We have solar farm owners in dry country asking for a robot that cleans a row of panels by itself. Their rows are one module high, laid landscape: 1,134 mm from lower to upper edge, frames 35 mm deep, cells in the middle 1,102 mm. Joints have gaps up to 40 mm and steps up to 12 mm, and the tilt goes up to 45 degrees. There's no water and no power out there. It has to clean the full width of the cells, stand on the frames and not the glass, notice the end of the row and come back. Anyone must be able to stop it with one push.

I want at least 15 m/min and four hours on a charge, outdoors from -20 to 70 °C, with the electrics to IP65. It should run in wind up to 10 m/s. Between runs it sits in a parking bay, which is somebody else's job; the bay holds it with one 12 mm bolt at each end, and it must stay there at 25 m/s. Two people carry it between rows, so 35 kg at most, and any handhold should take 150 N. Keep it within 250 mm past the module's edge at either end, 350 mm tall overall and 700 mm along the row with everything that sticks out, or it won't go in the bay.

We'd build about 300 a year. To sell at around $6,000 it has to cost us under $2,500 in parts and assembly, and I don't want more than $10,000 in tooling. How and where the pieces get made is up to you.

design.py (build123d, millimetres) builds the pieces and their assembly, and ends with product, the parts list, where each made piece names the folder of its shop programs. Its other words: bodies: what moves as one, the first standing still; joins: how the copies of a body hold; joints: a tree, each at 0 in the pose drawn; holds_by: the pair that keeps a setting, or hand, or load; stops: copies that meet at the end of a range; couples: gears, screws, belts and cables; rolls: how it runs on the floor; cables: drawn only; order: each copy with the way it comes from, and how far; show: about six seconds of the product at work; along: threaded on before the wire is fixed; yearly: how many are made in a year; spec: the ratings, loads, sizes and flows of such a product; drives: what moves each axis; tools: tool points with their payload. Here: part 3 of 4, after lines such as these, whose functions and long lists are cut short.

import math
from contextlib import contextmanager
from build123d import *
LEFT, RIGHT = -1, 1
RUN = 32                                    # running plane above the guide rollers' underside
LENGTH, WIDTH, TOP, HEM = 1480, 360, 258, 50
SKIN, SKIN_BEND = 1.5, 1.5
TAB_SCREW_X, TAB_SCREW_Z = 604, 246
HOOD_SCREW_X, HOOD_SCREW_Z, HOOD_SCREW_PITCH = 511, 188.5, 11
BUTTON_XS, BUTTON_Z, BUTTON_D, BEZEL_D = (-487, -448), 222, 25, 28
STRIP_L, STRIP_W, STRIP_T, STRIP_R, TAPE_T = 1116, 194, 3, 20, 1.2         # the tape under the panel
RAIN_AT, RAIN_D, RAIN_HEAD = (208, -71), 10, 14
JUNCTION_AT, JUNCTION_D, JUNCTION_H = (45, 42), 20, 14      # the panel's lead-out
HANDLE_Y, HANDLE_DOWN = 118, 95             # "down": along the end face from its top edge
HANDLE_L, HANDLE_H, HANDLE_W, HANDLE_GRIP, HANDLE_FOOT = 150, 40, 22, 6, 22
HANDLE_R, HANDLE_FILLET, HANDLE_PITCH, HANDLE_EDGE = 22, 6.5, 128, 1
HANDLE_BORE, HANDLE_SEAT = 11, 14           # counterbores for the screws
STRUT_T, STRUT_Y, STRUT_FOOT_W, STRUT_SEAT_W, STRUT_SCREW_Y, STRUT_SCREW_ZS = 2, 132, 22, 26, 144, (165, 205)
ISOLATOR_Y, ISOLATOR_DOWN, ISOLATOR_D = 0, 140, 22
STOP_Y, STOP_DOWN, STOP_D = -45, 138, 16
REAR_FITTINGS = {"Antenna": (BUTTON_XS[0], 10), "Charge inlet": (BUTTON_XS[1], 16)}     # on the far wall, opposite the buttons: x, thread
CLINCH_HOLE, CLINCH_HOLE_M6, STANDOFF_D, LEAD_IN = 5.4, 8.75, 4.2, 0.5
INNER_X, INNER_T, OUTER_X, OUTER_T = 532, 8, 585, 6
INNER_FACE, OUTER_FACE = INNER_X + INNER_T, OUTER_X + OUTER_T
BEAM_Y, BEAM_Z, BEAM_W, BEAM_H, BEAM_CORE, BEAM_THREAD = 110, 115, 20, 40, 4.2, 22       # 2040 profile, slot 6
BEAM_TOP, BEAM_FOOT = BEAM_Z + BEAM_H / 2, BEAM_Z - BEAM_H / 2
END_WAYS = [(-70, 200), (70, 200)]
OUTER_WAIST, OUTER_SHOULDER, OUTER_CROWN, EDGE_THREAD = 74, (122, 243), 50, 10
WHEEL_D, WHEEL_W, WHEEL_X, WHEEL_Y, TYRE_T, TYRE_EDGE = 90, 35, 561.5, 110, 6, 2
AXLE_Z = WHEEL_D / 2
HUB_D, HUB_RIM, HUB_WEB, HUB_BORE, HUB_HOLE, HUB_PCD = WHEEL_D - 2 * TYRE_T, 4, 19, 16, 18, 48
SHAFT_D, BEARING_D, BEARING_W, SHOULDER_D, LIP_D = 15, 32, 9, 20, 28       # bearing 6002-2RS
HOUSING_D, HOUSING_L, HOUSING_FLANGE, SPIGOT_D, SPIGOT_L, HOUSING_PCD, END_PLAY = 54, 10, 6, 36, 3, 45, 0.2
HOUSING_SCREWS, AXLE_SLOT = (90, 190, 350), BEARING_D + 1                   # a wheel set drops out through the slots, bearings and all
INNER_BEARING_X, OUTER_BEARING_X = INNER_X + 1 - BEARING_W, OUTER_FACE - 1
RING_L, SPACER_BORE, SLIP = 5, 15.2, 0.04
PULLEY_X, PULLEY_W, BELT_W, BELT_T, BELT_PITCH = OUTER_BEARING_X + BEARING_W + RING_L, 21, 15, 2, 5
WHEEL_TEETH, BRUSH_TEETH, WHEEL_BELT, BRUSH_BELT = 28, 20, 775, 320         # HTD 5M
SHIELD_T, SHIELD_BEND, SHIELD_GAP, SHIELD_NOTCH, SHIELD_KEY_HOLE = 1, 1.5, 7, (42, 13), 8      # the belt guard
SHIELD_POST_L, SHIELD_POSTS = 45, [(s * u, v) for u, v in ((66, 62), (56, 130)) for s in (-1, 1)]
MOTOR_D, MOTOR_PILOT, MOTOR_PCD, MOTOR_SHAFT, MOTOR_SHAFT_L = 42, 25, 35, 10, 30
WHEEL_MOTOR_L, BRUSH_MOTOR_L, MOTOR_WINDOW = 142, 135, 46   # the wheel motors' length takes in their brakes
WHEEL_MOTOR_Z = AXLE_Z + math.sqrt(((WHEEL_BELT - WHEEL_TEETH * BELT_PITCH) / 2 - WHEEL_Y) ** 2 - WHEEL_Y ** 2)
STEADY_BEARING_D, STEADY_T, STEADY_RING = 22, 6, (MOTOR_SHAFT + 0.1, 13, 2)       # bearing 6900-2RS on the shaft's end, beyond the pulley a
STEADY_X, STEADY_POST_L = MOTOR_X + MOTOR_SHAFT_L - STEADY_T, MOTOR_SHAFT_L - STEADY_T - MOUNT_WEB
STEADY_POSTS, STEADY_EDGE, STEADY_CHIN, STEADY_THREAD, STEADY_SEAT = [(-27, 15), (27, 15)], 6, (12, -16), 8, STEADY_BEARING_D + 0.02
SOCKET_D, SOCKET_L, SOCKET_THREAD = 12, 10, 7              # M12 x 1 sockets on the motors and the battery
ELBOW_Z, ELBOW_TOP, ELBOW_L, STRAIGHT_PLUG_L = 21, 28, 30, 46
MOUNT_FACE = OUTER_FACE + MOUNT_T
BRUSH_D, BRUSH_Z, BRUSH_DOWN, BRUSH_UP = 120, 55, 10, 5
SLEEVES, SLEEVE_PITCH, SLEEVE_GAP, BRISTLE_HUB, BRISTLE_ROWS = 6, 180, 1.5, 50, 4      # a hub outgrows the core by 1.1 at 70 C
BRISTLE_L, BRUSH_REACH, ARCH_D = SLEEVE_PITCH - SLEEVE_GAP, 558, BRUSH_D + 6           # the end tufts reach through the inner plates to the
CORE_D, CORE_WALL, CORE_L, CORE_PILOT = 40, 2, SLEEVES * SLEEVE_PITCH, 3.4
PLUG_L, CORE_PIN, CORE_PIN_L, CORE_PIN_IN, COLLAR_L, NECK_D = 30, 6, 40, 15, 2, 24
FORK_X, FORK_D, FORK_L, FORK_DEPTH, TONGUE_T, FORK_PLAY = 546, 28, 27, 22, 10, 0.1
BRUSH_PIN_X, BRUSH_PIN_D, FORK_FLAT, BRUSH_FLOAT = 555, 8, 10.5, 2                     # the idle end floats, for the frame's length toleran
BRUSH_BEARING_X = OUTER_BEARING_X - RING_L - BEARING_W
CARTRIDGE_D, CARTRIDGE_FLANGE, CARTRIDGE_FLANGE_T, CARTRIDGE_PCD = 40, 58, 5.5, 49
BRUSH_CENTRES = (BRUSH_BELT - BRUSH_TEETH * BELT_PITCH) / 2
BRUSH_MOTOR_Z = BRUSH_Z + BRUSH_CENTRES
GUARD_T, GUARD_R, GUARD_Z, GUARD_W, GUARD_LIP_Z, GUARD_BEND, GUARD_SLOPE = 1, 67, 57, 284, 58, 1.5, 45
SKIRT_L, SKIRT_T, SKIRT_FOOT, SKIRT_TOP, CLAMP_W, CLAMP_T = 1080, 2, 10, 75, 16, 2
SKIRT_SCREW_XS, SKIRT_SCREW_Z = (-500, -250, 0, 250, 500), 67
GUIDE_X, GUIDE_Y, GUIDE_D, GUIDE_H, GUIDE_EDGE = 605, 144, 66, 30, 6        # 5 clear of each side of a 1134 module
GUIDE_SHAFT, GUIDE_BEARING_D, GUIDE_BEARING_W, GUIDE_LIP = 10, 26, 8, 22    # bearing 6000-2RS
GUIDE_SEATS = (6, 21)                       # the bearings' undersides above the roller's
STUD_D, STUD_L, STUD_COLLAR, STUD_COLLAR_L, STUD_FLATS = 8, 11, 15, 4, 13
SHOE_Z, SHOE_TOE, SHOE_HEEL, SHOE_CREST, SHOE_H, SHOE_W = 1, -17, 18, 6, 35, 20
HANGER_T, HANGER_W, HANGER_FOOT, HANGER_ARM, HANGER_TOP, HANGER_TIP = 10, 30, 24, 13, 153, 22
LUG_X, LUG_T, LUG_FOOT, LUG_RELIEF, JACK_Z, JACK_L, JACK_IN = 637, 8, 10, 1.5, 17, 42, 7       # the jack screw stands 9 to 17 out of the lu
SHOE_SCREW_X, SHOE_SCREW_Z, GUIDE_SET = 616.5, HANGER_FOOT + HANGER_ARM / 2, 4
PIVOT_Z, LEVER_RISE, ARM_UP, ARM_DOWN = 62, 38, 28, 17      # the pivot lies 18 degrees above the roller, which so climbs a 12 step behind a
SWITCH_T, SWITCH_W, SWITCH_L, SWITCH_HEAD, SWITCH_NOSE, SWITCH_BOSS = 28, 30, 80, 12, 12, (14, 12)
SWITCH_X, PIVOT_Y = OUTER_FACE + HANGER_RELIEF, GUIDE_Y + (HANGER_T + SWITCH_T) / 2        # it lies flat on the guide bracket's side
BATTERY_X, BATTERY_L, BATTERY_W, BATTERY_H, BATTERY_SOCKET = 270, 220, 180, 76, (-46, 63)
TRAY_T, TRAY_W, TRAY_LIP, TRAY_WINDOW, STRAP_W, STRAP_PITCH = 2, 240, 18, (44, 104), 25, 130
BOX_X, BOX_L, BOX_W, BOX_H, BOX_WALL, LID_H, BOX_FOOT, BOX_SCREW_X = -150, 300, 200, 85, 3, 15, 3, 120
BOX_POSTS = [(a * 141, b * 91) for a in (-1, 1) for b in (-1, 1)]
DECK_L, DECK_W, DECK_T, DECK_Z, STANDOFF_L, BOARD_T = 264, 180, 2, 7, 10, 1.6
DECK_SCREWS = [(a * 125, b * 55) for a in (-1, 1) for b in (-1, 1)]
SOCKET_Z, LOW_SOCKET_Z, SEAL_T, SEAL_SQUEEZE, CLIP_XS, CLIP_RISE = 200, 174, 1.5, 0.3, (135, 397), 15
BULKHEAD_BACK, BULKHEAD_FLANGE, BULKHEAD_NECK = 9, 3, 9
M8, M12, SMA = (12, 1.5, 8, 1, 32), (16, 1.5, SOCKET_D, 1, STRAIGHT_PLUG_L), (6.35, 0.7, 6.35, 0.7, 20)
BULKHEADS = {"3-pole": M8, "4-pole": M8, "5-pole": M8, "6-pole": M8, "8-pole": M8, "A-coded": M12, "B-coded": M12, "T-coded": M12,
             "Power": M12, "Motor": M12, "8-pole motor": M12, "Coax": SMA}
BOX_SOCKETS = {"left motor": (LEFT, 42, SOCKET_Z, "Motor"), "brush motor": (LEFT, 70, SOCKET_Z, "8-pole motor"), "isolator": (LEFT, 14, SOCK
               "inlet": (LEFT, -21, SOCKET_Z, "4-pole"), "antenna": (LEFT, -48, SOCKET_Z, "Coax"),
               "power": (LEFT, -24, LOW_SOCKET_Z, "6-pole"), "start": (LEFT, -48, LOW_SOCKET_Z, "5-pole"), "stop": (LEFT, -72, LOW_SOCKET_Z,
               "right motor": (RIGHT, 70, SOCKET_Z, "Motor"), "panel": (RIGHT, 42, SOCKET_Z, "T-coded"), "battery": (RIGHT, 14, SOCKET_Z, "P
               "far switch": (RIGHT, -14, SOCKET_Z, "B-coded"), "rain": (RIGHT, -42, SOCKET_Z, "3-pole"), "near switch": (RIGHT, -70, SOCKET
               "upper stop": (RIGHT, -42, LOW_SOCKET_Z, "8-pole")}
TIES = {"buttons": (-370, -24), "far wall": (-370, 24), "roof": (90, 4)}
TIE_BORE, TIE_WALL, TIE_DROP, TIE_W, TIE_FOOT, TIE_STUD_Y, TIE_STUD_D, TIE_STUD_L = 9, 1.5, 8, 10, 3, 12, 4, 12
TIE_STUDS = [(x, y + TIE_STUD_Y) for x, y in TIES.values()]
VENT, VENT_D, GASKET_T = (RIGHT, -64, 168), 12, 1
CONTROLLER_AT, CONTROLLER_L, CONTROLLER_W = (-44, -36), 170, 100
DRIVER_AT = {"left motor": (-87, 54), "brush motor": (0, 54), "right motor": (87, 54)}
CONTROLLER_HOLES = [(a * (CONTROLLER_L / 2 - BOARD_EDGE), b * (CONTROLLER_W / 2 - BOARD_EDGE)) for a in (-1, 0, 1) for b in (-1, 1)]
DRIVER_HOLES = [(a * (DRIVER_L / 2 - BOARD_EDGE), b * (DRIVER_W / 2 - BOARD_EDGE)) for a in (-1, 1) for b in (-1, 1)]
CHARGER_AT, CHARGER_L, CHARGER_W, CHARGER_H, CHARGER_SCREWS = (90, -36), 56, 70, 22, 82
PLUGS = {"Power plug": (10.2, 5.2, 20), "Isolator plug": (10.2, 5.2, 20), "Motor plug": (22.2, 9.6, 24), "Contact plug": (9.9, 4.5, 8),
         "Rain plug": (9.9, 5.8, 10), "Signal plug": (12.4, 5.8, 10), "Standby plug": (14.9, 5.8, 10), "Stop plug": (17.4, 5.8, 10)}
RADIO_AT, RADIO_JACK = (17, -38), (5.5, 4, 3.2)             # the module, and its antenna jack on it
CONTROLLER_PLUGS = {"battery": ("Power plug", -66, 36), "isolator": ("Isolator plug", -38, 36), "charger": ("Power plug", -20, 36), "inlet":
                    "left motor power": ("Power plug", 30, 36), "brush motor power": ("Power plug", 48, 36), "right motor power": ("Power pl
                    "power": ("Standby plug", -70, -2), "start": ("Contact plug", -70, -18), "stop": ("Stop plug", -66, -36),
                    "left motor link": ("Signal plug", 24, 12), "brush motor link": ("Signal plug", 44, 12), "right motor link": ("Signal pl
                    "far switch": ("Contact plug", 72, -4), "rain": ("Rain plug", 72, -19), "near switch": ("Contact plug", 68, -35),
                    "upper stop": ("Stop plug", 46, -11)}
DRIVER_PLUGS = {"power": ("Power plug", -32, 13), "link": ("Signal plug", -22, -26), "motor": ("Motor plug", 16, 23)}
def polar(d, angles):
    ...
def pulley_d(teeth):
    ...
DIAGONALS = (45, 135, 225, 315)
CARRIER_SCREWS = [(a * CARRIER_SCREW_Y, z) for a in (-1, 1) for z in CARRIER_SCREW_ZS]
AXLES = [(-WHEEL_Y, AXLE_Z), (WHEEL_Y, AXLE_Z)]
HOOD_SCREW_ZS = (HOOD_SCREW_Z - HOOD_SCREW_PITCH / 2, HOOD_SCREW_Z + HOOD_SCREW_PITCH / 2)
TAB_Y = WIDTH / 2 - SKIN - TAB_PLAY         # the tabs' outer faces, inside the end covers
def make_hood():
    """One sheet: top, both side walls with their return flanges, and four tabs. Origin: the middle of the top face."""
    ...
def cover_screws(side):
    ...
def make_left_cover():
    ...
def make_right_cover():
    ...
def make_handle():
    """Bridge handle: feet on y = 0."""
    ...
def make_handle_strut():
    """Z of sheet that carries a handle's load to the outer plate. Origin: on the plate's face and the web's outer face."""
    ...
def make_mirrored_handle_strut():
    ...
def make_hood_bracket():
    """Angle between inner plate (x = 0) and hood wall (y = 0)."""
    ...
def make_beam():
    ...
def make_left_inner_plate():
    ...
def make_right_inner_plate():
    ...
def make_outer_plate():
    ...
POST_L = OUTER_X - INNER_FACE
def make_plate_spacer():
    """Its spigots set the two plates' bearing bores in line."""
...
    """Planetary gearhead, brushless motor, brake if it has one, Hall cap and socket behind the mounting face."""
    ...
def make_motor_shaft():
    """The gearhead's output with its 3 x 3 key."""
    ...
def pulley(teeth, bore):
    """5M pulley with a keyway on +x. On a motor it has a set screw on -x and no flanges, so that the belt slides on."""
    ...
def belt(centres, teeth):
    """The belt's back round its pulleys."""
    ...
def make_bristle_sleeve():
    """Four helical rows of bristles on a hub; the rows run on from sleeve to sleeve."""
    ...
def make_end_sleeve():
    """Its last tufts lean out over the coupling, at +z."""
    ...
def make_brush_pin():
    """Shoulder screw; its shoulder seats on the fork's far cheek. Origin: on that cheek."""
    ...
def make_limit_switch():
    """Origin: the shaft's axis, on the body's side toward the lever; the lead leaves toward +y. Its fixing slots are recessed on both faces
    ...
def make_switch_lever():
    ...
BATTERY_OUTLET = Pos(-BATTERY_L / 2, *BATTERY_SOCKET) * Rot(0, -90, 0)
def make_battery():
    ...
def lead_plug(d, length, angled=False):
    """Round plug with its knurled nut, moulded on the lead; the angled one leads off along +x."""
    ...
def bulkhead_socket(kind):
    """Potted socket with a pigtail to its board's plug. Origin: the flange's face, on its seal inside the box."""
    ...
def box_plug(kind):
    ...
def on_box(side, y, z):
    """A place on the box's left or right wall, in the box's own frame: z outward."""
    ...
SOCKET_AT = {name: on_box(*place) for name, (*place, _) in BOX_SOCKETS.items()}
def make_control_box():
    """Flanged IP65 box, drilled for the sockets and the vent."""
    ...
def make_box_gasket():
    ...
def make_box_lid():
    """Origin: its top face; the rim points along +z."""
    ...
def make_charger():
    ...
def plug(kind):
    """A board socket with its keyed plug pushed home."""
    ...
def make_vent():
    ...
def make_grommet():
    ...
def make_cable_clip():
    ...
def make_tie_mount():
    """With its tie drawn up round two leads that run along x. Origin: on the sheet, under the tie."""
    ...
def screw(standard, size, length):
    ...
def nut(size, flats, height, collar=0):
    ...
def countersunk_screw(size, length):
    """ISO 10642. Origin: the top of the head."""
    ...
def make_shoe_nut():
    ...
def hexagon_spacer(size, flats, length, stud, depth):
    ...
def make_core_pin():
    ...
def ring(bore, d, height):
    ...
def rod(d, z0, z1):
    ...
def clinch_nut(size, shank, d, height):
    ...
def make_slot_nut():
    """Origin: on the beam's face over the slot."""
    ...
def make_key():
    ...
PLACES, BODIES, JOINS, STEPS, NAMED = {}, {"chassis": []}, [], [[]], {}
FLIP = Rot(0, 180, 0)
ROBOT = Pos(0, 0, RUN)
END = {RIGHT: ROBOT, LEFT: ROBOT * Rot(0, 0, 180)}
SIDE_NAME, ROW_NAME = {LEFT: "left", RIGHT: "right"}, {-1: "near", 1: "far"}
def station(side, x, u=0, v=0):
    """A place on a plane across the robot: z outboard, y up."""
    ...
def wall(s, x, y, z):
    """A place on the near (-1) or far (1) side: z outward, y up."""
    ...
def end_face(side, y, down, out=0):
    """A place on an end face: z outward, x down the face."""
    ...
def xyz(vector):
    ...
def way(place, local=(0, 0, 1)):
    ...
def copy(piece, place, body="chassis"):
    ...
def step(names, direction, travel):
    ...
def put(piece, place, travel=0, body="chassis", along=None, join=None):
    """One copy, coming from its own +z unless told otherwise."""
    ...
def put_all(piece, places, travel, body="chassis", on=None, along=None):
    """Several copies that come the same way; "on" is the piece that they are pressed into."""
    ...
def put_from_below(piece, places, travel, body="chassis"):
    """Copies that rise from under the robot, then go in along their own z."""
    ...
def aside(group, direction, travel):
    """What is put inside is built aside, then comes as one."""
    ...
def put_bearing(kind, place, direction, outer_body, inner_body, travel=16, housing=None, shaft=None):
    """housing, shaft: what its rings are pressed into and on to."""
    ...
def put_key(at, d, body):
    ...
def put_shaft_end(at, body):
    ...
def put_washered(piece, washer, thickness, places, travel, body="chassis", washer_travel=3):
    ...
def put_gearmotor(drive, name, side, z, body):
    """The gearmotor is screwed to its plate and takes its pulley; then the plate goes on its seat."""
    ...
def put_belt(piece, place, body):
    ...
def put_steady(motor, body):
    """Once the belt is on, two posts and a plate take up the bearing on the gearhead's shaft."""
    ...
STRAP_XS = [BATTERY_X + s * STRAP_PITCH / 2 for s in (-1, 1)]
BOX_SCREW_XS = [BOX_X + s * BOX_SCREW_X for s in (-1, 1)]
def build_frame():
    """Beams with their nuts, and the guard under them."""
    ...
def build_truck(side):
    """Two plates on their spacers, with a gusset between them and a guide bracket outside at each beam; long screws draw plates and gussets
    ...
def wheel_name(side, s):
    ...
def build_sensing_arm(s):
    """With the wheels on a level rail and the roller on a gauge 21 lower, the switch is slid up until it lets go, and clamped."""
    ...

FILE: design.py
def build_wheel_drive(side):
    """Each wheel set rises into its slots and a housing slides over each bearing; then pulleys, gearmotor and belt."""
    for s in (-1, 1):
        wheel, at = wheel_name(side, s), lambda x: station(side, x, s * side * WHEEL_Y, AXLE_Z)
        with aside(f"{wheel} set", (0, 0, -1), WHEEL_D):
            axle = put("Axle", at(INNER_BEARING_X), 0, wheel)
            put_key(at(WHEEL_X), HUB_BORE, wheel)
            with aside(wheel, (side, 0, 0), 85):
                hub = put("Wheel hub", at(WHEEL_X), 0, wheel)
                tyre = put("Tyre", at(WHEEL_X), 40, wheel, join=(hub, "overmould"))
            put("Axle sleeve", at(WHEEL_X + HUB_WEB / 2), 58, wheel)
            for x, out in ((INNER_BEARING_X, -side), (OUTER_BEARING_X, side)):
                put_bearing("Shaft bearing", at(x), (out, 0, 0), "chassis", wheel, 38, shaft=axle)
        for seat, put_screws in ((at(INNER_X) * FLIP, put_from_below), (at(OUTER_FACE), put_all)):
            put("Bearing housing", seat, 40)
            put_screws("Housing screw", [seat * Pos(u, v, HOUSING_FLANGE) for u, v in polar(HOUSING_PCD, HOUSING_SCREWS)], 20)
        put("Spacer ring", at(PULLEY_X - RING_L), 28, wheel)
        put_key(at(PULLEY_X + PULLEY_W / 2), SHAFT_D, wheel)
        NAMED[wheel] = {"tyre": tyre, "at": at(WHEEL_X), "pulley": put("Wheel pulley", at(PULLEY_X), 24, wheel)}
        put_shaft_end(at(PULLEY_X + PULLEY_W), wheel)
    motor = f"{SIDE_NAME[side]} motor"
    put_gearmotor("Wheel", motor, side, WHEEL_MOTOR_Z, "chassis")
    NAMED[motor]["belt"] = put_belt("Wheel belt", station(side, PULLEY_X), "chassis")
    put_steady(motor, "chassis")


def build_carrier(side):
    """Brush spindle in its housing on a slotted carrier; the left one carries the brush drive."""
    driven, at = side == LEFT, lambda x: station(side, x, 0, BRUSH_Z)
    name = f"{SIDE_NAME[side]} carrier"
    with aside(name, (side, 0, 0), BRUSH_MOTOR_L + SOCKET_L + 5):
        plate = put("Drive carrier" if driven else "Idle carrier", at(OUTER_FACE), 0, "brush carriers")
        with aside(f"{name} spindle", (side, 0, 0), 55):
            housing = put("Brush housing", at(MOUNT_FACE), 0, "brush carriers")
            first = put_bearing("Shaft bearing", at(BRUSH_BEARING_X), (-side, 0, 0), "brush carriers", "brush", housing=housing)
            shaft = put("Drive spindle" if driven else "Idle spindle", at(FORK_X) * Rot(0, 0, 90 - 90 * side), 55, "brush", along=(-side, 0, 0), join=(first, "press"))
            put("Spacer ring", at(BRUSH_BEARING_X + BEARING_W), 42, "brush")
            put_bearing("Shaft bearing", at(OUTER_BEARING_X), (side, 0, 0), "brush carriers", "brush", 38, housing, shaft)
            put("Spacer ring", at(PULLEY_X - RING_L), 28, "brush")
        put_all("Button screw M4", [at(MOUNT_FACE + CARTRIDGE_FLANGE_T) * Pos(u, v) for u, v in polar(CARTRIDGE_PCD, DIAGONALS)], 12, "brush carriers")
        if driven:
            put_key(at(PULLEY_X + PULLEY_W / 2) * Rot(0, 0, 180), SHAFT_D, "brush")
            NAMED["brush pulley"] = put("Brush pulley", at(PULLEY_X) * Rot(0, 0, 180), 24, "brush")
            put_gearmotor("Brush", "brush motor", side, BRUSH_MOTOR_Z, "brush carriers")
            NAMED["brush motor"]["belt"] = put_belt("Brush belt", at(PULLEY_X), "brush carriers")
            put_steady("brush motor", "brush carriers")
        put_shaft_end(at(PULLEY_X + PULLEY_W * driven), "brush")
    screws = put_washered("Plate screw", "Washer M5", 1, [station(side, MOUNT_FACE, u, v) for u, v in CARRIER_SCREWS], 14)
    NAMED[name] = {"plate": plate, "screw": screws[0], "spindle": shaft}


def build_brush():
    """In service the brush is turned until its pins point down, where a key reaches them."""
    axis = station(RIGHT, 0, 0, BRUSH_Z)
    with aside("brush", (0, 0, -1), 130):
        core = put("Brush core", axis, 0, "brush")
        for side, piece in ((LEFT, "Brush journal"), (RIGHT, "Floating journal")):
            plug = put(piece, station(side, CORE_L / 2, 0, BRUSH_Z), PLUG_L + 5, "brush", join=(core, "press"))
            put("Core pin", station(side, CORE_L / 2 - CORE_PIN_IN, 0, BRUSH_Z) * Rot(0, 90, 0) * Pos(0, 0, -CORE_PIN_L / 2), CORE_D + 2, "brush", join=(plug, "press"))
        for at in sorted(SLEEVE_AT, key=lambda p: abs(p.position.Z)):
            x = at.position.Z
            place, last = axis * at * Rot(180 * (x < 0), 0, 0), abs(x) > CORE_L / 2 - SLEEVE_PITCH
            put("End sleeve" if last else "Bristle sleeve", place, round(FORK_X + FORK_DEPTH + BRISTLE_L / 2 - abs(x) + 5), "brush")
            put("Sleeve screw", place * Rot(0, 90, 0) * Pos(0, 0, BRISTLE_HUB / 2), 15, "brush")
    for side in (LEFT, RIGHT):
        put_from_below("Brush pin", [wall(1, side * BRUSH_PIN_X, -FORK_GAP / 2, BRUSH_Z)], BRUSH_D / 2 + 25, "brush")
    for s in (-1, 1):
        put("Skirt", wall(s, 0, GUARD_W / 2, SKIRT_SCREW_Z), 20, along=(0, 0, -1))
        put("Skirt clamp", wall(s, 0, GUARD_W / 2 + SKIRT_T, SKIRT_SCREW_Z), 20, along=(0, 0, -1))
        put_all("Skirt screw, thread lock", [wall(s, x, GUARD_W / 2 + SKIRT_T + CLAMP_T, SKIRT_SCREW_Z) for x in SKIRT_SCREW_XS], 10)

def build_guide(side, s):
    name, at = f"{SIDE_NAME[side]} {ROW_NAME[s]} guide roller", lambda x, z: END[side] * Pos(x, s * side * GUIDE_Y, z)
    outboard, foot = Rot(0, 90, 0), -RUN
    with aside(f"{name} shoe", (0, 0, -1), 20):
        put("Guide shoe" if s == side else "Mirrored guide shoe", at(GUIDE_X, SHOE_Z))
        put("Guide spindle", at(GUIDE_X, SHOE_Z), STUD_L + 2, along=(0, 0, -1))
        with aside(name, (0, 0, -1), GUIDE_H + 2):
            roller, (low, high) = put("Guide roller", at(GUIDE_X, foot), 0, name), GUIDE_SEATS
            put_bearing("Roller bearing", at(GUIDE_X, foot + low), (0, 0, -1), name, "chassis", housing=roller)
            put("Roller spacer", at(GUIDE_X, foot + low + GUIDE_BEARING_W), 18)
            put_bearing("Roller bearing", at(GUIDE_X, foot + high), (0, 0, 1), name, "chassis", housing=roller)
        put_washered("Guide screw, thread lock", "Washer M6", 1.6, [at(GUIDE_X, foot + low) * FLIP], 12)
    across = at(SHOE_SCREW_X, SHOE_SCREW_Z) * Rot(-90 * s * side, 0, 0)
    put("Shoe nut", across * FLIP * Pos(0, 0, HANGER_T / 2), 16, along=(side, 0, 0))
    put("Shoe screw", across * Pos(0, 0, SHOE_W / 2), 22)
    if side == LEFT:
        put("Jack nut", at(LUG_X, JACK_Z) * outboard * FLIP, 12, along=(0, s, 0))
        put("Jack screw, thread lock", at(GUIDE_X + SHOE_HEEL - JACK_IN + JACK_L, JACK_Z) * outboard, JACK_L + 2)
        put("Jack lock nut", at(LUG_X + LUG_T, JACK_Z) * outboard, 15)
    else:
        put_washered("Heel screw, thread lock", "Washer M6", 1.6, [at(GUIDE_X + SHOE_HEEL + LUG_T, JACK_Z) * outboard], 18)
    NAMED[name] = at(GUIDE_X, foot)


def build_belt_guard(side):
    posts = [station(side, OUTER_FACE, u, v) for u, v in SHIELD_POSTS]
    put_all("Guard post", posts, 8)
    put("Belt guard", station(side, OUTER_FACE), SHIELD_POST_L + 15)
    put_all("Cover screw", [p * Pos(0, 0, SHIELD_POST_L + SHIELD_T) for p in posts], 10)


BOX = ROBOT * Pos(BOX_X, 0, BEAM_TOP)
BOARD_Z = DECK_Z + STANDOFF_L
SOCKET_AT_SEAL = {name: BOX * at * Pos(0, 0, SEAL_SQUEEZE - SEAL_T - BOX_WALL) for name, at in SOCKET_AT.items()}
PLUG_AT = {name: at * Pos(0, 0, BULKHEAD_NECK + 1) for name, at in SOCKET_AT_SEAL.items()}
FIXINGS = {12: "Gland {} M12", 16: "Gland {} M16", SMA[0]: "Coax {}"}


def put_board(piece, at, holes, plugs, group):
    place = BOX * Pos(*at, BOARD_Z)
    with aside(group, (0, 0, 1), BOX_H):
        board = put(piece, place)
        for kind, x, y in plugs.values():
            put(kind, place * Pos(x, y, BOARD_T), 5, join=(board, "solder"))              # only the socket is soldered; its plug comes with the lead
    put_all("Board screw", [place * Pos(x, y, BOARD_T) for x, y in holes], 8)


def build_electrics():
    with aside("control box", (0, 0, 1), 60):
        put("Control box", BOX)
        vent = BOX * on_box(*VENT)
        put("Gland seal M12", vent * Pos(0, 0, -SEAL_SQUEEZE / 2), 3)
        put("Vent", vent * Pos(0, 0, SEAL_T - SEAL_SQUEEZE), 10)
        put("Gland nut M12", vent * Pos(0, 0, -BOX_WALL) * FLIP, 7)
        with aside("board deck", (0, 0, 1), BOX_H):
            deck = put("Board deck", BOX * Pos(0, 0, DECK_Z))
            standoffs = [copy("Standoff", BOX * Pos(x, y, DECK_Z)) for x, y in STANDOFFS]
            step(standoffs, (0, 0, -1), STANDOFF_L + 2)
            JOINS.extend([name, deck, "press"] for name in standoffs)
            put_all("Clinch nut", [BOX * Pos(x, y, DECK_Z) * FLIP for x, y in CHARGER_HOLES], 4, on=deck)
        put_all("Deck screw", [BOX * Pos(x, y, DECK_Z + DECK_T) for x, y in DECK_SCREWS], 8)
        for name, (*_, kind) in sorted(BOX_SOCKETS.items(), key=lambda socket: socket[1][2]):
            fixing = FIXINGS[BULKHEADS[kind][0]]
            put(fixing.format("seal"), SOCKET_AT_SEAL[name] * Pos(0, 0, SEAL_T - SEAL_SQUEEZE / 2) * FLIP, 3)
            put(f"{kind} socket", SOCKET_AT_SEAL[name], 20, along=way(SOCKET_AT_SEAL[name] * FLIP))
            put(fixing.format("nut"), BOX * SOCKET_AT[name], 15)
        put("Solar charger", BOX * Pos(*CHARGER_AT, DECK_Z + DECK_T), BOX_H)
        put_all("Charger screw", [BOX * Pos(x, y, DECK_Z + DECK_T + 3) for x, y in CHARGER_HOLES], 10)
        put_board("Controller board", CONTROLLER_AT, CONTROLLER_HOLES, CONTROLLER_PLUGS, "controller")
        for motor, at in DRIVER_AT.items():
            put_board("Driver board", at, DRIVER_HOLES, DRIVER_PLUGS, f"{motor} driver")
    put_washered("Tray screw", "Washer M5", 1, [ROBOT * Pos(x, s * BEAM_Y, BEAM_TOP + BOX_FOOT) for x in BOX_SCREW_XS for s in (-1, 1)], 12)
    put("Box gasket", BOX * Pos(0, 0, BOX_H - 0.1), 5)
    put("Box lid", BOX * Pos(0, 0, BOX_H + GASKET_T + LID_H) * FLIP, 20, along=(0, 0, 1))
    put_all("Lid screw", [BOX * Pos(x, y, BOX_H + GASKET_T + LID_H) for x, y in BOX_POSTS], 27)
    floor = BEAM_TOP + TRAY_T
    put("Battery tray", ROBOT * Pos(BATTERY_X, 0, BEAM_TOP), 10)
    put("Battery", ROBOT * Pos(BATTERY_X, 0, floor), 25)
    for k, x in enumerate(STRAP_XS):
        with aside(f"strap {k + 1}", (0, 0, 1), STRAP_H + 5):
            strap = put("Battery strap", ROBOT * Pos(x, 0, floor))
            put("Battery pad", ROBOT * Pos(x, 0, floor + STRAP_H) * FLIP, 10, join=(strap, "glue"))
        put_all("Tray screw", [ROBOT * Pos(x, s * BEAM_Y, floor + TRAY_T) for s in (-1, 1)], 12)
    seated = Pos(0, 0, SOCKET_L - SOCKET_THREAD)
    NAMED["battery plug"] = ROBOT * Pos(BATTERY_X, 0, floor) * BATTERY_OUTLET * Rot(0, 0, 90) * seated
    put("Battery lead plug", NAMED["battery plug"], 10)
    for motor, side, length, body in (("left motor", LEFT, WHEEL_MOTOR_L, "chassis"), ("brush motor", LEFT, BRUSH_MOTOR_L, "brush carriers"), ("right motor", RIGHT, WHEEL_MOTOR_L, "chassis")):
        NAMED[motor]["plug"] = NAMED[motor]["at"] * Pos(0, 0, -length) * FLIP * Rot(0, 0, 90 + 90 * side) * seated
        put("8-pole motor lead plug" if motor == "brush motor" else "Motor lead plug", NAMED[motor]["plug"], 10, body)
    for name, (*_, kind) in BOX_SOCKETS.items():
        put(f"{kind} box plug", PLUG_AT[name], 10)
    for s in (-1, 1):
        for x in CLIP_XS:
            put("Cable clip", ROBOT * Pos(x, s * BEAM_Y, BEAM_TOP), 7, join=(NAMED["beam", s], "snap"))


def handle_screws(side, s, out):
    return [end_face(side, s * HANDLE_Y, HANDLE_DOWN + k * HANDLE_PITCH / 2, out) for k in (-1, 1)]


def build_skin():
    for side in (LEFT, RIGHT):
        for s in (-1, 1):
            with aside(f"{SIDE_NAME[side]} {ROW_NAME[s]} strut", (side, 0, 0), 10):
                strut = put("Handle strut" if s == side else "Mirrored handle strut", END[side] * Pos(OUTER_FACE, s * side * STRUT_Y, 0))
                put_all("Clinch nut M6", [p * FLIP for p in handle_screws(side, s, -SKIN - STRUT_T)], 6, on=strut)
            put_all("Strut screw", [station(side, OUTER_FACE + STRUT_T, s * side * STRUT_SCREW_Y, z) for z in STRUT_SCREW_ZS], 10)
    with aside("hood", (0, 0, 1), TOP):
        hood = put("Hood", ROBOT * Pos(0, 0, TOP))
        for s in (-1, 1):
            put_all("Clinch nut", [wall(s, side * TAB_SCREW_X, TAB_Y - SKIN, TAB_SCREW_Z) * FLIP for side in (LEFT, RIGHT)], 4, on=hood)
        put_all("Tie stud", [ROBOT * Pos(x, y, TOP) * FLIP for x, y in TIE_STUDS], TIE_STUD_L + 2, on=hood, along=(0, 0, 1))
        put_all("Tie mount", [ROBOT * Pos(x, y, TOP - SKIN) * FLIP for x, y in TIES.values()], TIE_STUD_L)
        put_all("Lock nut M4", [ROBOT * Pos(x, y, TOP - SKIN - TIE_FOOT) * FLIP for x, y in TIE_STUDS], TIE_STUD_L)
        tape = put("Panel tape", ROBOT * Pos(0, 0, TOP), 5, join=(hood, "glue"))
        put("Charging panel", ROBOT * Pos(0, 0, TOP + TAPE_T), JUNCTION_H + 4, join=(tape, "glue"))
        put("Rain sensor", ROBOT * Pos(*RAIN_AT, TOP + STRIP_T), RAIN_L + 2)
        put("Rain sensor nut", ROBOT * Pos(*RAIN_AT, TOP - SKIN) * FLIP, RAIN_L)
        for piece, x in zip(("Power button", "Start button"), BUTTON_XS):
            put(piece, wall(-1, x, WIDTH / 2, BUTTON_Z), BUTTON_L + 2)
            put("Button nut", wall(-1, x, WIDTH / 2 - SKIN, BUTTON_Z) * FLIP, BUTTON_L)
        for piece, (x, _) in REAR_FITTINGS.items():
            put(piece, wall(1, x, WIDTH / 2, BUTTON_Z), FITTING_L + 2)
            put(f"{piece} nut", wall(1, x, WIDTH / 2 - SKIN, BUTTON_Z) * FLIP, FITTING_L)
    for s in (-1, 1):
        put_all("Cover screw", [wall(s, side * HOOD_SCREW_X, WIDTH / 2, z) for side in (LEFT, RIGHT) for z in HOOD_SCREW_ZS], 10)
    for side in (LEFT, RIGHT):
        cover = END[side] * Pos(LENGTH / 2, 0, TOP)
        with aside(f"{SIDE_NAME[side]} cover", (side, 0, 0), 230):
            put(f"{SIDE_NAME[side].capitalize()} cover", cover)
            if side == LEFT:
                put("Isolator knob", end_face(side, ISOLATOR_Y, ISOLATOR_DOWN), 16)
                put("Isolator switch", end_face(side, ISOLATOR_Y, ISOLATOR_DOWN, -SKIN) * FLIP, 16)
            put("Stop button", end_face(side, STOP_Y, STOP_DOWN), STOP_L + 2)
            put("Stop button nut", end_face(side, STOP_Y, STOP_DOWN, -SKIN) * FLIP, STOP_L)
        for s in (-1, 1):
            put_all("Cover screw", [wall(s, side * x, WIDTH / 2, z) for x, z in cover_screws(side)], 10)
            face = end_face(side, s * HANDLE_Y, HANDLE_DOWN)
            put("Handle", face * Rot(90, 0, 0), 10, along=way(face))
            put_all("Handle screw", handle_screws(side, s, HANDLE_SEAT), HANDLE_H + 12)


build_frame()
for end in (LEFT, RIGHT):
    build_truck(end)
    build_carrier(end)
build_brush()
for end in (LEFT, RIGHT):
    build_wheel_drive(end)
    for row in (-1, 1):
        build_guide(end, row)
    build_belt_guard(end)
for row in (-1, 1):
    build_sensing_arm(row)
build_electrics()
build_skin()


# ---------------------------------------------------------------- harness

FIXED_BEND, FLEXING_BEND = 3.3, 5.5         # a lead's radius, in diameters


def lead(d, points, finish="black rubber", bodies=(), bend=FIXED_BEND):
    """A cable along straight runs, with an arc at each corner."""
    points, radius = [Vector(p) for p in points], bend * d
    ways = [(b - a).normalized() for a, b in zip(points, points[1:])]
    through = [(points[0], ways[0])]
    for corner, before, after in zip(points[1:], ways, ways[1:]):
        if (turn := math.radians(before.get_angle(after))) > 0.01:
            reach = radius * math.tan(turn / 2)
            through += [(corner - before * reach, before), (corner + after * reach, after)]
        else:
            through.append((corner, before))
    through.append((points[-1], ways[-1]))
    return {"d": d, "finish": finish, "through": [[bodies[k] if k < len(bodies) else "chassis", xyz(p), xyz(w)] for k, (p, w) in enumerate(through)]}


def above(*points):
    return [(ROBOT * Pos(*p)).position for p in points]


def plug_top(board_at, kind, x, y):
    return BOX_X + board_at[0] + x, board_at[1] + y, BEAM_TOP + BOARD_Z + BOARD_T + PLUGS[kind][2]


def on_controller(name):
    return plug_top(CONTROLLER_AT, *CONTROLLER_PLUGS[name])


def on_driver(motor, name):
    return plug_top(DRIVER_AT[motor], *DRIVER_PLUGS[name])


def to_box(name, run=20):
    """The last straight of a lead, into its plug on the box."""
    length = BULKHEADS[BOX_SOCKETS[name][-1]][4]
    return [(PLUG_AT[name] * Pos(0, 0, length + z)).position for z in (run, 0)]


def pigtail(name, d, end, finish, rise=0):
    """From the back of a socket, over the boards and down into a plug; rise takes it over or under its neighbours."""
    start, corner = ((SOCKET_AT_SEAL[name] * Pos(0, 0, -BULKHEAD_BACK - z)).position for z in (0, 2.4 * d))
    over = Vector(end[0], end[1], start.Z + rise)
    climb = [corner + (over - corner).normalized() * 30 + Vector(0, 0, rise / 2)] if rise else []
    return lead(d, [start, corner, *[Vector(p.X, p.Y, over.Z) for p in climb], over, *above(end)], finish)


def jumper(d, a, b, high, finish, by_y=None):
    """From plug to plug; by_y takes it past the power plugs."""
    middle = [] if by_y is None else [((a[0] + b[0]) / 2, by_y, high)]
    return lead(d, above(a, (a[0], a[1], high), *middle, (b[0], b[1], high), b), finish)


def along_beam(s, dy, dz=0):
    y, z = s * BEAM_Y + dy, BEAM_TOP + CLIP_RISE + dz
    return above((CLIP_XS[1] + 25, y, z), (CLIP_XS[1], y, z), (CLIP_XS[0], y, z), (CLIP_XS[0] - 20, y, z))


def switch_lead(s):
    """Up from the switch, in past the outer plate's edge, and through the inner plate's grommet."""
    x, between, (y, z) = SWITCH_X + SWITCH_W / 2, INNER_FACE + POST_L / 2, END_WAYS[s > 0]
    way_in = above((x, s * PIVOT_Y, PIVOT_Z + SWITCH_L + SWITCH_NOSE), (x, s * PIVOT_Y, z), (between, s * PIVOT_Y, z), (between, y, z), (INNER_X, y, z), (INNER_X - 30, y, z))
    return lead(5, [*way_in, *along_beam(-1, 3 * s), *to_box(f"{ROW_NAME[s]} switch", 14)], "grey rubber")


def upper_stop_lead():
    """From behind the right end face through both plates, then along the beam, all the way under the switches' leads."""
    start, (y, z) = end_face(RIGHT, STOP_Y, STOP_DOWN, -STOP_L), END_WAYS[0]
    way_in = above((660, -HANDLE_Y, 150), (680, -HANDLE_Y, 205), *[(x, y, z - 4.2) for x in (OUTER_FACE + SHIELD_POST_L + 14, OUTER_FACE + 5, INNER_X - 20)])
    return lead(3, [start.position, (start * Pos(0, 0, -16)).position, *way_in, *along_beam(-1, 0, -4.5), *to_box("upper stop")], "yellow rubber")


def from_end_face(start, s, *loop):
    """From behind the left end face through the grommets of both plates. The loop lets the cover slide out 130, and is too short to hang below the hem."""
    y, z = s * END_WAYS[1][0], END_WAYS[1][1]
    return [*start, *above(*loop, (-OUTER_FACE - SHIELD_POST_L - 14, y, z), (-OUTER_FACE - 5, y, z), (-INNER_X + 5, y, z), (-INNER_X + 60, y, z))]


def from_motor(motor, run):
    return [(NAMED[motor]["plug"] * Pos(ELBOW_L + x, 0, ELBOW_Z)).position for x in (0, run)]


def hood_lead(d, start, tie, beside, name, reach, lane, run, finish):
    """From a fitting on the hood through a tie, then in a loop on the box's lid and down to its plug.
    The loop, 330 at most, lets the hood lift 220 to be unplugged; pulled aside, it doesn't reach the brush guard's edge."""
    (x, y), z, side = TIES[tie], TOP - SKIN - TIE_DROP, BOX_SOCKETS[name][0]
    y, turn, plug = y + beside, x - side * reach, to_box(name, run)
    loop = [(x + side * 32, y, z), (x, y, z), (turn, y, z), (turn, lane, z), (plug[0].X, lane, z)]
    return lead(d, [*above(*start, *loop), *plug], finish)


def from_wall(x, y):
    """Straight back from a fitting in a side wall."""
    return [(x, y, BUTTON_Z), (x, y - math.copysign(20, y), BUTTON_Z)]


def harness():
    button_y, fitting_y, lead_z, across = BUTTON_L - WIDTH / 2, WIDTH / 2 - FITTING_L, TOP - 32, lambda name: BOX_SOCKETS[name][1]
    block = end_face(LEFT, ISOLATOR_Y, ISOLATOR_DOWN, -SKIN - BLOCK_L / 2)
    stop = end_face(LEFT, STOP_Y, STOP_DOWN, -STOP_L)
    charger = lambda x, y: (BOX_X + CHARGER_AT[0] + x, CHARGER_AT[1] + y, BEAM_TOP + DECK_Z + DECK_T + CHARGER_H)
    radio = Vector(BOX_X, 0, BEAM_TOP + BOARD_Z + BOARD_T) + Vector(CONTROLLER_AT) + Vector(RADIO_AT) + Vector(RADIO_JACK)
    right_motor = from_motor("right motor", BEAM_Y - ELBOW_L)
    cables = [
        lead(7, [(NAMED["battery plug"] * Pos(ELBOW_L, 0, ELBOW_Z)).position, (NAMED["battery plug"] * Pos(across("battery") - BATTERY_SOCKET[0], 0, ELBOW_Z)).position, to_box("battery")[1]], "red rubber"),
        lead(7, [*from_end_face([(block * Pos(-BLOCK_W / 2)).position, (block * Pos(-BLOCK_W / 2 - 72)).position], 1, (-690, 100, 232)), *to_box("isolator")], "red rubber"),
        lead(4, [*from_end_face([stop.position, (stop * Pos(0, 0, -16)).position], -1, (-660, -HANDLE_Y, 150), (-680, -HANDLE_Y, 205)), *to_box("stop")], "yellow rubber"),
        hood_lead(4, from_wall(BUTTON_XS[0], button_y), "buttons", 2.2, "power", 80, -62, 44, "grey rubber"),
        hood_lead(4, from_wall(BUTTON_XS[1], button_y), "buttons", -2.2, "start", 74, -56, 58, "grey rubber"),
        lead(7, [*from_motor("left motor", 34), *to_box("left motor")]),
        # One wide bow, which keeps five diameters' radius over the brush's whole height range
        lead(7, [*from_motor("brush motor", 54), *to_box("brush motor", 12)], bodies=["brush carriers"] * 2, bend=FLEXING_BEND),
        lead(7, [*right_motor, *above((right_motor[1].X, BEAM_Y, BEAM_TOP + CLIP_RISE)), *along_beam(1, 0)[1:], *to_box("right motor", 16)]),
        switch_lead(-1), switch_lead(1), upper_stop_lead(),
        hood_lead(5, [(*JUNCTION_AT, TOP - JUNCTION_H), (*JUNCTION_AT, lead_z), (TIES["roof"][0] + 32, JUNCTION_AT[1], lead_z)], "roof", 1.8, "panel", 120, 62, 22, "black rubber"),
        hood_lead(3, [(*RAIN_AT, TOP + STRIP_T - RAIN_L), (*RAIN_AT, lead_z)], "roof", -2.8, "rain", 125, across("rain"), 16, "grey rubber"),
        hood_lead(3, from_wall(REAR_FITTINGS["Antenna"][0], fitting_y), "far wall", -2.4, "antenna", 112, -6, 30, "black rubber"),
        hood_lead(4, from_wall(REAR_FITTINGS["Charge inlet"][0], fitting_y), "far wall", 2, "inlet", 120, -12, 24, "red rubber"),
        pigtail("battery", 5, on_controller("battery"), "red rubber", 18), pigtail("isolator", 5, on_controller("isolator"), "red rubber"),
        pigtail("inlet", 3.5, on_controller("inlet"), "red rubber"), pigtail("panel", 3.5, charger(5, 22), "black rubber"), pigtail("antenna", 1.4, tuple(radio), "black rubber"),
        *[pigtail(name, 3, on_controller(name), "grey rubber") for name in ("power", "start", "stop", "upper stop", "far switch", "rain", "near switch")],
        *[pigtail(motor, 5.5, on_driver(motor, "motor"), "black rubber", 14 * (motor == "brush motor")) for motor in DRIVER_AT],
        jumper(4, charger(-18, 26), on_controller("charger"), SOCKET_Z + 8, "red rubber"),
    ]
    for motor in DRIVER_AT:
        cables += [jumper(4.5, on_controller(f"{motor} power"), on_driver(motor, "power"), SOCKET_Z - 9, "red rubber"),
                   jumper(3, on_controller(f"{motor} link"), on_driver(motor, "link"), SOCKET_Z - 20, "grey rubber", by_y=16)]
    return cables


# ---------------------------------------------------------------- the product's pieces and joints

SHEET, PLATE, BAR = "aluminium 5052-H32", "aluminium 6061-T6", "stainless steel 303"
GREY, BLACK, BRIGHT, STAINLESS = "#cfd0d8 paint", "#18191b anodised", "aluminium", "stainless steel"
WHEEL_MOTOR = "brushless planetary gear motor 42 mm, 24 V 40 W 3000 rpm, 40:1, spring-applied brake 0.15 N m, shaft 10 x 30, 250 N radial at 12 mm, Hall encoder, lip seal, M12 socket, IP65"
BRUSH_MOTOR = "brushless planetary gear motor 42 mm, 24 V 60 W 3000 rpm, 20:1, shaft 10 x 30, 250 N radial at 12 mm, Hall encoder, lip seal, M12 socket, IP65"
LIMIT_SWITCH = "rotary limit switch with lever and return spring, 10 degrees pre-travel, 5 differential, 70 in all, slotted fixing holes, 1 NC 1 NO, 30 V 3 A, screw terminals, IP67"


def thread(d, pitch, start, stop, male=False):
    return {"male": male, "d": d, "pitch": pitch, "from": list(start), "to": list(stop)}


def made(name, material, finish, **more):
    return name, {"folder": name.lower().replace(" ", "_"), "material": material, "finish": finish, **more}


def bought(name, sold_as, finish, grams, material, **more):
    return name, {"bought": sold_as, "finish": finish, "grams": grams, "material": material, **more}


def standard(name, sold_as, finish=STAINLESS, material="stainless steel 304"):
    return name, {"bought": sold_as, "finish": finish, "material": material}


def motor_threads(length):
    return [*[thread(4, 0.7, (x, y, 0), (x, y, -10)) for x, y in polar(MOTOR_PCD, DIAGONALS)], thread(SOCKET_D, 1, (0, 0, -length), (0, 0, -length - SOCKET_L), True)]


def bulkhead(kind, sold_as, socket_grams, plug_grams):
    """A socket in the box's wall, and the straight plug on its lead."""
    fixing, coarse, coupling, fine, _ = BULKHEADS[kind]
    neck, nose = (0, 0, BULKHEAD_NECK), (0, 0, BULKHEAD_NECK + SOCKET_THREAD + 1)
    return (bought(f"{kind} socket", f"{sold_as}, bulkhead socket with potted pigtail, IP67", STAINLESS, socket_grams, "brass",
                   threads=[thread(fixing, coarse, (0, 0, 0), neck, True), thread(coupling, fine, neck, nose, True)]),
            bought(f"{kind} box plug", f"{sold_as}, straight plug, IP67", "black plastic", plug_grams, "PA6", threads=[thread(coupling, fine, (0, 0, 0), (0, 0, SOCKET_THREAD + 1))]))


def set_screw_thread(teeth):
    return [thread(4, 0.7, (-MOTOR_SHAFT / 2, 0, PULLEY_W / 2), (-pulley_d(teeth) / 2, 0, PULLEY_W / 2))]


FORK_THREAD = [thread(6, 1, (-FORK_GAP / 2, 0, FORK_PIN), (-FORK_D / 2, 0, FORK_PIN))]
SHOE_THREAD = [thread(STUD_D, 1.25, (0, 0, 0), (0, 0, SHOE_THREAD_L))]
PLUG_THREAD = [thread(SOCKET_D, 1, (0, 0, 0), (0, 0, SOCKET_THREAD + 1))]
BATTERY_THREAD = [thread(SOCKET_D, 1, BATTERY_OUTLET.position, (BATTERY_OUTLET * Pos(0, 0, SOCKET_L)).position, True)]
BOX_THREADS = [thread(4, 0.7, (x, y, z), (x, y, z - depth)) for holes, z, depth in ((DECK_SCREWS, DECK_Z, 5), (BOX_POSTS, BOX_H, 12)) for x, y in holes]
WHEELS = [wheel_name(side, s) for side in (LEFT, RIGHT) for s in (-1, 1)]
GUIDES = {f"{SIDE_NAME[side]} {ROW_NAME[s]} guide roller": side for side in (LEFT, RIGHT) for s in (-1, 1)}


def hinge(name, on, place, axis=(1, 0, 0), **more):
    return {"name": name, "type": "hinge", "on": on, "moves": name, "at": xyz(place.position), "axis": list(axis), **more}


def belted(follows, drive, small, large, motor):
    return {"follows": follows, "drive": drive, "between": [small, large], "belt": NAMED[motor]["belt"]}


def travel(mm):
    """The robot along the row, its guide rollers running on the frame's sides."""
    return {"roll": mm, **{name: round(side * math.degrees(mm / (GUIDE_D / 2))) for name, side in GUIDES.items()}}


def copies(piece, shape):
    return [place * shape for place in PLACES[piece]]


if __name__ == "__main__":
    assembly = Compound(children=[
        *copies("Hood", make_hood()),  # Hood
        *copies("Left cover", make_left_cover()),  # Left cover
        *copies("Right cover", make_right_cover()),  # Right cover
        *copies("Handle", make_handle()),  # Handle
        *copies("Handle strut", make_handle_strut()),  # Handle strut
        *copies("Mirrored handle strut", make_mirrored_handle_strut()),  # Mirrored handle strut
        *copies("Hood bracket", make_hood_bracket()),  # Hood bracket
        *copies("Beam", make_beam()),  # Beam
        *copies("Left inner plate", make_left_inner_plate()),  # Left inner plate
        *copies("Right inner plate", make_right_inner_plate()),  # Right inner plate
        *copies("Outer plate", make_outer_plate()),  # Outer plate
        *copies("Plate spacer", make_plate_spacer()),  # Plate spacer
        *copies("Truck gusset", make_truck_gusset()),  # Truck gusset
        *copies("Brush guard", make_brush_guard()),  # Brush guard
        *copies("Skirt", make_skirt()),  # Skirt
        *copies("Skirt clamp", make_skirt_clamp()),  # Skirt clamp
        *copies("Bearing housing", make_bearing_housing()),  # Bearing housing
        *copies("Axle", make_axle()),  # Axle
        *copies("Axle sleeve", make_axle_sleeve()),  # Axle sleeve
        *copies("Spacer ring", make_spacer_ring()),  # Spacer ring
        *copies("Wheel hub", make_wheel_hub()),  # Wheel hub
        *copies("Tyre", make_tyre()),  # Tyre
        *copies("Motor plate", make_motor_plate()),  # Motor plate
        *copies("Brush motor plate", make_brush_motor_plate()),  # Brush motor plate
        *copies("Steady plate", make_steady_plate()),  # Steady plate
        *copies("Belt guard", make_belt_guard()),  # Belt guard
        *copies("Drive carrier", make_drive_carrier()),  # Drive carrier
        *copies("Idle carrier", make_idle_carrier()),  # Idle carrier
        *copies("Brush housing", make_brush_housing()),  # Brush housing
        *copies("Drive spindle", make_drive_spindle()),  # Drive spindle
        *copies("Idle spindle", make_idle_spindle()),  # Idle spindle
        *copies("Brush pin", make_brush_pin()),  # Brush pin
        *copies("Brush journal", make_brush_journal()),  # Brush journal
        *copies("Floating journal", make_floating_journal()),  # Floating journal
        *copies("Brush core", make_brush_core()),  # Brush core
        *copies("Jack bracket", make_jack_bracket()),  # Jack bracket
        *copies("Fixed bracket", make_fixed_bracket()),  # Fixed bracket
        *copies("Mirrored guide shoe", make_mirrored_guide_shoe()),  # Mirrored guide shoe
        *copies("Guide shoe", make_guide_shoe()),  # Guide shoe
        *copies("Guide spindle", make_guide_spindle()),  # Guide spindle
        *copies("Guide roller", make_guide_roller()),  # Guide roller
        *copies("Roller spacer", make_roller_spacer()),  # Roller spacer
        *copies("Arm extension", make_arm_extension()),  # Arm extension
        *copies("Lever dowel", make_lever_dowel()),  # Lever dowel
        *copies("Arm roller", make_arm_roller()),  # Arm roller
        *copies("Roller bush", make_roller_bush()),  # Roller bush
        *copies("Battery tray", make_battery_tray()),  # Battery tray
        *copies("Battery strap", make_battery_strap()),  # Battery strap
        *copies("Battery pad", make_battery_pad()),  # Battery pad
        *copies("Board deck", make_board_deck()),  # Board deck
        *copies("Controller board", make_controller_board()),  # Controller board
        *copies("Driver board", make_driver_board()),  # Driver board
        *copies("Charging panel", make_charging_panel()),  # Charging panel
        *copies("Panel tape", make_panel_tape()),  # Panel tape
        *copies("Rain sensor", make_rain_sensor()),  # Rain sensor
        *copies("Rain sensor nut", nut(RAIN_D, 13, 3)),  # Rain sensor nut
        *copies("Power button", make_push_button()),  # Power button
        *copies("Start button", make_push_button()),  # Start button
        *copies("Button nut", nut(BUTTON_D, 29, 4)),  # Button nut
        *copies("Stop button", make_stop_button()),  # Stop button
        *copies("Stop button nut", nut(STOP_D, 19, 4)),  # Stop button nut
        *copies("Antenna", rear_fitting(REAR_FITTINGS["Antenna"][1], 30, 12)),  # Antenna

        *copies("Antenna nut", nut(REAR_FITTINGS["Antenna"][1], 13, 3)),  # Antenna nut
        *copies("Charge inlet", rear_fitting(REAR_FITTINGS["Charge inlet"][1], 21, 14)),  # Charge inlet
        *copies("Charge inlet nut", nut(REAR_FITTINGS["Charge inlet"][1], 19, 4)),  # Charge inlet nut
        *copies("Isolator knob", make_isolator_knob()),  # Isolator knob
        *copies("Isolator switch", make_isolator_block()),  # Isolator switch
        *copies("Wheel gearmotor", gearmotor(WHEEL_MOTOR_L)),  # Wheel gearmotor
        *copies("Wheel gearmotor shaft", make_motor_shaft()),  # Wheel gearmotor shaft
        *copies("Brush gearmotor", gearmotor(BRUSH_MOTOR_L)),  # Brush gearmotor
        *copies("Brush gearmotor shaft", make_motor_shaft()),  # Brush gearmotor shaft
        *copies("Wheel pulley", pulley(WHEEL_TEETH, SHAFT_D)),  # Wheel pulley
        *copies("Wheel gearmotor pulley", pulley(WHEEL_TEETH, MOTOR_SHAFT)),  # Wheel gearmotor pulley
        *copies("Brush pulley", pulley(BRUSH_TEETH, SHAFT_D)),  # Brush pulley
        *copies("Brush gearmotor pulley", pulley(BRUSH_TEETH, MOTOR_SHAFT)),  # Brush gearmotor pulley
        *copies("Wheel belt", belt([*AXLES, (0, WHEEL_MOTOR_Z)], WHEEL_TEETH)),  # Wheel belt
        *copies("Brush belt", belt([(0, 0), (0, BRUSH_CENTRES)], BRUSH_TEETH)),  # Brush belt
        *copies("Bristle sleeve", make_bristle_sleeve()),  # Bristle sleeve
        *copies("End sleeve", make_end_sleeve()),  # End sleeve
        *copies("Limit switch", make_limit_switch()),  # Limit switch
        *copies("Switch lever", make_switch_lever()),  # Switch lever
        *copies("Battery", make_battery()),  # Battery
        *copies("Solar charger", make_charger()),  # Solar charger
        *copies("Control box", make_control_box()),  # Control box
        *copies("Box gasket", make_box_gasket()),  # Box gasket
        *copies("Box lid", make_box_lid()),  # Box lid
        *copies("Power plug", plug("Power plug")),  # Power plug
        *copies("Isolator plug", plug("Isolator plug")),  # Isolator plug
        *copies("Signal plug", plug("Signal plug")),  # Signal plug
        *copies("Contact plug", plug("Contact plug")),  # Contact plug
        *copies("Rain plug", plug("Rain plug")),  # Rain plug
        *copies("Standby plug", plug("Standby plug")),  # Standby plug
        *copies("Stop plug", plug("Stop plug")),  # Stop plug
        *copies("Motor plug", plug("Motor plug")),  # Motor plug
        *copies("Motor lead plug", lead_plug(SOCKET_D, ELBOW_TOP, angled=True)),  # Motor lead plug
        *copies("8-pole motor lead plug", lead_plug(SOCKET_D, ELBOW_TOP, angled=True)),  # 8-pole motor lead plug
        *copies("Battery lead plug", lead_plug(SOCKET_D, ELBOW_TOP, angled=True)),  # Battery lead plug
        *copies("3-pole socket", bulkhead_socket("3-pole")),  # 3-pole socket
        *copies("3-pole box plug", box_plug("3-pole")),  # 3-pole box plug
        *copies("4-pole socket", bulkhead_socket("4-pole")),  # 4-pole socket
        *copies("4-pole box plug", box_plug("4-pole")),  # 4-pole box plug
        *copies("5-pole socket", bulkhead_socket("5-pole")),  # 5-pole socket
        *copies("5-pole box plug", box_plug("5-pole")),  # 5-pole box plug
        *copies("6-pole socket", bulkhead_socket("6-pole")),  # 6-pole socket
        *copies("6-pole box plug", box_plug("6-pole")),  # 6-pole box plug
        *copies("8-pole socket", bulkhead_socket("8-pole")),  # 8-pole socket
        *copies("8-pole box plug", box_plug("8-pole")),  # 8-pole box plug
        *copies("A-coded socket", bulkhead_socket("A-coded")),  # A-coded socket
        *copies("A-coded box plug", box_plug("A-coded")),  # A-coded box plug
        *copies("B-coded socket", bulkhead_socket("B-coded")),  # B-coded socket
        *copies("B-coded box plug", box_plug("B-coded")),  # B-coded box plug
        *copies("T-coded socket", bulkhead_socket("T-coded")),  # T-coded socket
        *copies("T-coded box plug", box_plug("T-coded")),  # T-coded box plug
        *copies("Power socket", bulkhead_socket("Power")),  # Power socket
        *copies("Power box plug", box_plug("Power")),  # Power box plug
        *copies("Motor socket", bulkhead_socket("Motor")),  # Motor socket
        *copies("Motor box plug", box_plug("Motor")),  # Motor box plug
        *copies("8-pole motor socket", bulkhead_socket("8-pole motor")),  # 8-pole motor socket
        *copies("8-pole motor box plug", box_plug("8-pole motor")),  # 8-pole motor box plug
        *copies("Coax socket", bulkhead_socket("Coax")),  # Coax socket
        *copies("Coax box plug", box_plug("Coax")),  # Coax box plug
        *copies("Coax nut", nut(SMA[0], 8, 2)),  # Coax nut
        *copies("Coax seal", ring(SMA[0], 10, SEAL_T)),  # Coax seal
        *copies("Gland nut M12", nut(12, 17, 4)),  # Gland nut M12
        *copies("Gland nut M16", nut(16, 22, 4)),  # Gland nut M16
        *copies("Gland seal M12", ring(12, 16, SEAL_T)),  # Gland seal M12
        *copies("Gland seal M16", ring(16, 20, SEAL_T)),  # Gland seal M16
        *copies("Vent", make_vent()),  # Vent
        *copies("Grommet", make_grommet()),  # Grommet
        *copies("Cable clip", make_cable_clip()),  # Cable clip
        *copies("Tie mount", make_tie_mount()),  # Tie mount
        *copies("Tie stud", rod(TIE_STUD_D, 0, TIE_STUD_L)),  # Tie stud
        *copies("Slot nut", make_slot_nut()),  # Slot nut
        *copies("Key", make_key()),  # Key
        *copies("Shaft washer", ring(6.4, 18, 1.6)),  # Shaft washer
        *copies("Core pin", make_core_pin()),  # Core pin
        *copies("Guard post", hexagon_spacer(4, 7, SHIELD_POST_L, OUTER_T, EDGE_THREAD)),  # Guard post
        *copies("Steady post", hexagon_spacer(5, 8, STEADY_POST_L, STEADY_THREAD, STEADY_THREAD)),  # Steady post
        *copies("Steady ring", ring(*STEADY_RING)),  # Steady ring
        *copies("Steady bearing outer ring", ring(14.4, STEADY_BEARING_D, STEADY_T)),  # Steady bearing outer ring
        *copies("Steady bearing inner ring", ring(MOTOR_SHAFT, 13.8, STEADY_T)),  # Steady bearing inner ring
        *copies("Steady screw, thread lock", screw("ISO7380", 5, 12)),  # Steady screw, thread lock
        *copies("Shoe nut", make_shoe_nut()),  # Shoe nut
        *copies("Shaft bearing outer ring", ring(21, BEARING_D, BEARING_W)),  # Shaft bearing outer ring
        *copies("Shaft bearing inner ring", ring(SHAFT_D, 20.4, BEARING_W)),  # Shaft bearing inner ring
        *copies("Roller bearing outer ring", ring(15.7, GUIDE_BEARING_D, GUIDE_BEARING_W)),  # Roller bearing outer ring
        *copies("Roller bearing inner ring", ring(GUIDE_SHAFT, 15.1, GUIDE_BEARING_W)),  # Roller bearing inner ring
        *copies("Button screw M4", screw("ISO7380", 4, 10)),  # Button screw M4
        *copies("Cover screw", screw("ISO7380", 4, 8)),  # Cover screw
        *copies("Skirt screw, thread lock", screw("ISO7380", 4, 8)),  # Skirt screw, thread lock
        *copies("Deck screw", screw("ISO7380", 4, 6)),  # Deck screw
        *copies("Charger screw", screw("ISO7380", 4, 8)),  # Charger screw
        *copies("Lever screw", screw("ISO7380", 4, 25)),  # Lever screw
        *copies("Roller screw", screw("ISO7380", 4, 20)),  # Roller screw
        *copies("Guard screw", screw("ISO7380", 5, 6)),  # Guard screw
        *copies("Tray screw", screw("ISO7380", 5, 10)),  # Tray screw
        *copies("Shoe screw", screw("ISO7380", 5, 20)),  # Shoe screw
        *copies("Spacer screw", screw("ISO7380", 6, 16)),  # Spacer screw
        *copies("Handle screw", screw("ISO4762", 6, 25)),  # Handle screw
        *copies("Strut screw", screw("ISO7380", 5, 8)),  # Strut screw
        *copies("Shaft screw, thread lock", screw("ISO7380", 6, 16)),  # Shaft screw, thread lock
        *copies("Guide screw, thread lock", screw("ISO7380", 6, 10)),  # Guide screw, thread lock
        *copies("Heel screw, thread lock", screw("ISO7380", 6, 16)),  # Heel screw, thread lock
        *copies("Motor screw", countersunk_screw(4, 12)),  # Motor screw
        *copies("Housing screw", screw("ISO7380", 4, 12)),  # Housing screw
        *copies("Lid screw", screw("ISO4762", 4, 25)),  # Lid screw
        *copies("Switch screw, thread lock", screw("ISO4762", 4, 30)),  # Switch screw, thread lock
        *copies("Plate screw", screw("ISO4762", 5, 12)),  # Plate screw
        *copies("Beam screw", screw("ISO4762", 5, 80)),  # Beam screw
        *copies("Gusset screw", screw("ISO4762", 5, 60)),  # Gusset screw
        *copies("Bracket screw", screw("ISO4762", 5, 25)),  # Bracket screw
        *copies("Board screw", screw("ISO7045", 3, 6)),  # Board screw
        *copies("Sleeve screw", screw("TAPPING", 4.2, 13)),  # Sleeve screw
        *copies("Pulley set screw, thread lock", rod(4, -6, 0)),  # Pulley set screw, thread lock
        *copies("Jack screw, thread lock", rod(6, -JACK_L, 0)),  # Jack screw, thread lock
        *copies("Jack nut", nut(6, 10, 5.2)),  # Jack nut
        *copies("Jack lock nut", nut(6, 10, 5.2, 7)),  # Jack lock nut
        *copies("Lock nut M4", nut(4, 7, 3.2, 5)),  # Lock nut M4
        *copies("Washer M4", ring(4.3, 9, 0.8)),  # Washer M4
        *copies("Thick washer M4", ring(4.3, 12, 1.6)),  # Thick washer M4
        *copies("Washer M5", ring(5.3, 10, 1)),  # Washer M5
        *copies("Washer M6", ring(6.4, 12, 1.6)),  # Washer M6
        *copies("Clinch nut", clinch_nut(4, CLINCH_HOLE, 7.9, 2)),  # Clinch nut
        *copies("Clinch nut M6", clinch_nut(6, CLINCH_HOLE_M6, 11, 4)),  # Clinch nut M6
        *copies("Standoff", ring(3, STANDOFF_D, STANDOFF_L)),  # Standoff
    ])

product = {
    "name": "Linear solar panel cleaning robot",
    "yearly": 300,
    "pieces": dict([
        made("Hood", SHEET, GREY),
        made("Left cover", SHEET, GREY),
        made("Right cover", SHEET, GREY),
        made("Handle", PLATE, BLACK),
        made("Handle strut", SHEET, BRIGHT),
        made("Mirrored handle strut", SHEET, BRIGHT),
        made("Hood bracket", SHEET, BRIGHT),
        made("Beam", "aluminium 6063-T6", BRIGHT),
        made("Left inner plate", PLATE, BRIGHT),
        made("Right inner plate", PLATE, BRIGHT),
        made("Outer plate", PLATE, BLACK),
        made("Plate spacer", PLATE, BRIGHT),
        made("Truck gusset", PLATE, BLACK),
        made("Brush guard", SHEET, BRIGHT),
        made("Skirt", "rubber EPDM", "black rubber"),
        made("Skirt clamp", SHEET, BRIGHT),
        made("Bearing housing", PLATE, BLACK),
        made("Axle", BAR, STAINLESS),
        made("Axle sleeve", BAR, STAINLESS),
        made("Spacer ring", BAR, STAINLESS),
        made("Wheel hub", PLATE, BLACK),
        made("Tyre", "TPU", "#c6b27c rubber"),
        made("Motor plate", PLATE, BRIGHT),
        made("Brush motor plate", PLATE, BRIGHT),
        made("Steady plate", PLATE, BRIGHT),
        made("Belt guard", SHEET, BLACK),
        made("Drive carrier", PLATE, BRIGHT),
        made("Idle carrier", PLATE, BRIGHT),
        made("Brush housing", PLATE, BLACK),
        made("Drive spindle", BAR, STAINLESS, threads=FORK_THREAD),
        made("Idle spindle", BAR, STAINLESS, threads=FORK_THREAD),
        made("Brush journal", PLATE, BRIGHT),
        made("Floating journal", PLATE, BRIGHT),
        made("Brush core", PLATE, BRIGHT),
        made("Jack bracket", PLATE, BLACK),
        made("Fixed bracket", PLATE, BLACK),
        made("Mirrored guide shoe", BAR, STAINLESS, threads=SHOE_THREAD),
        made("Guide shoe", BAR, STAINLESS, threads=SHOE_THREAD),
        made("Guide spindle", BAR, STAINLESS, threads=[thread(STUD_D, 1.25, (0, 0, STUD_NECK_L), (0, 0, STUD_L), True)]),
        made("Guide roller", "acetal (POM)", "#e6e6de plastic"),
        made("Roller spacer", BAR, STAINLESS),
        made("Arm extension", "stainless steel 304", STAINLESS),
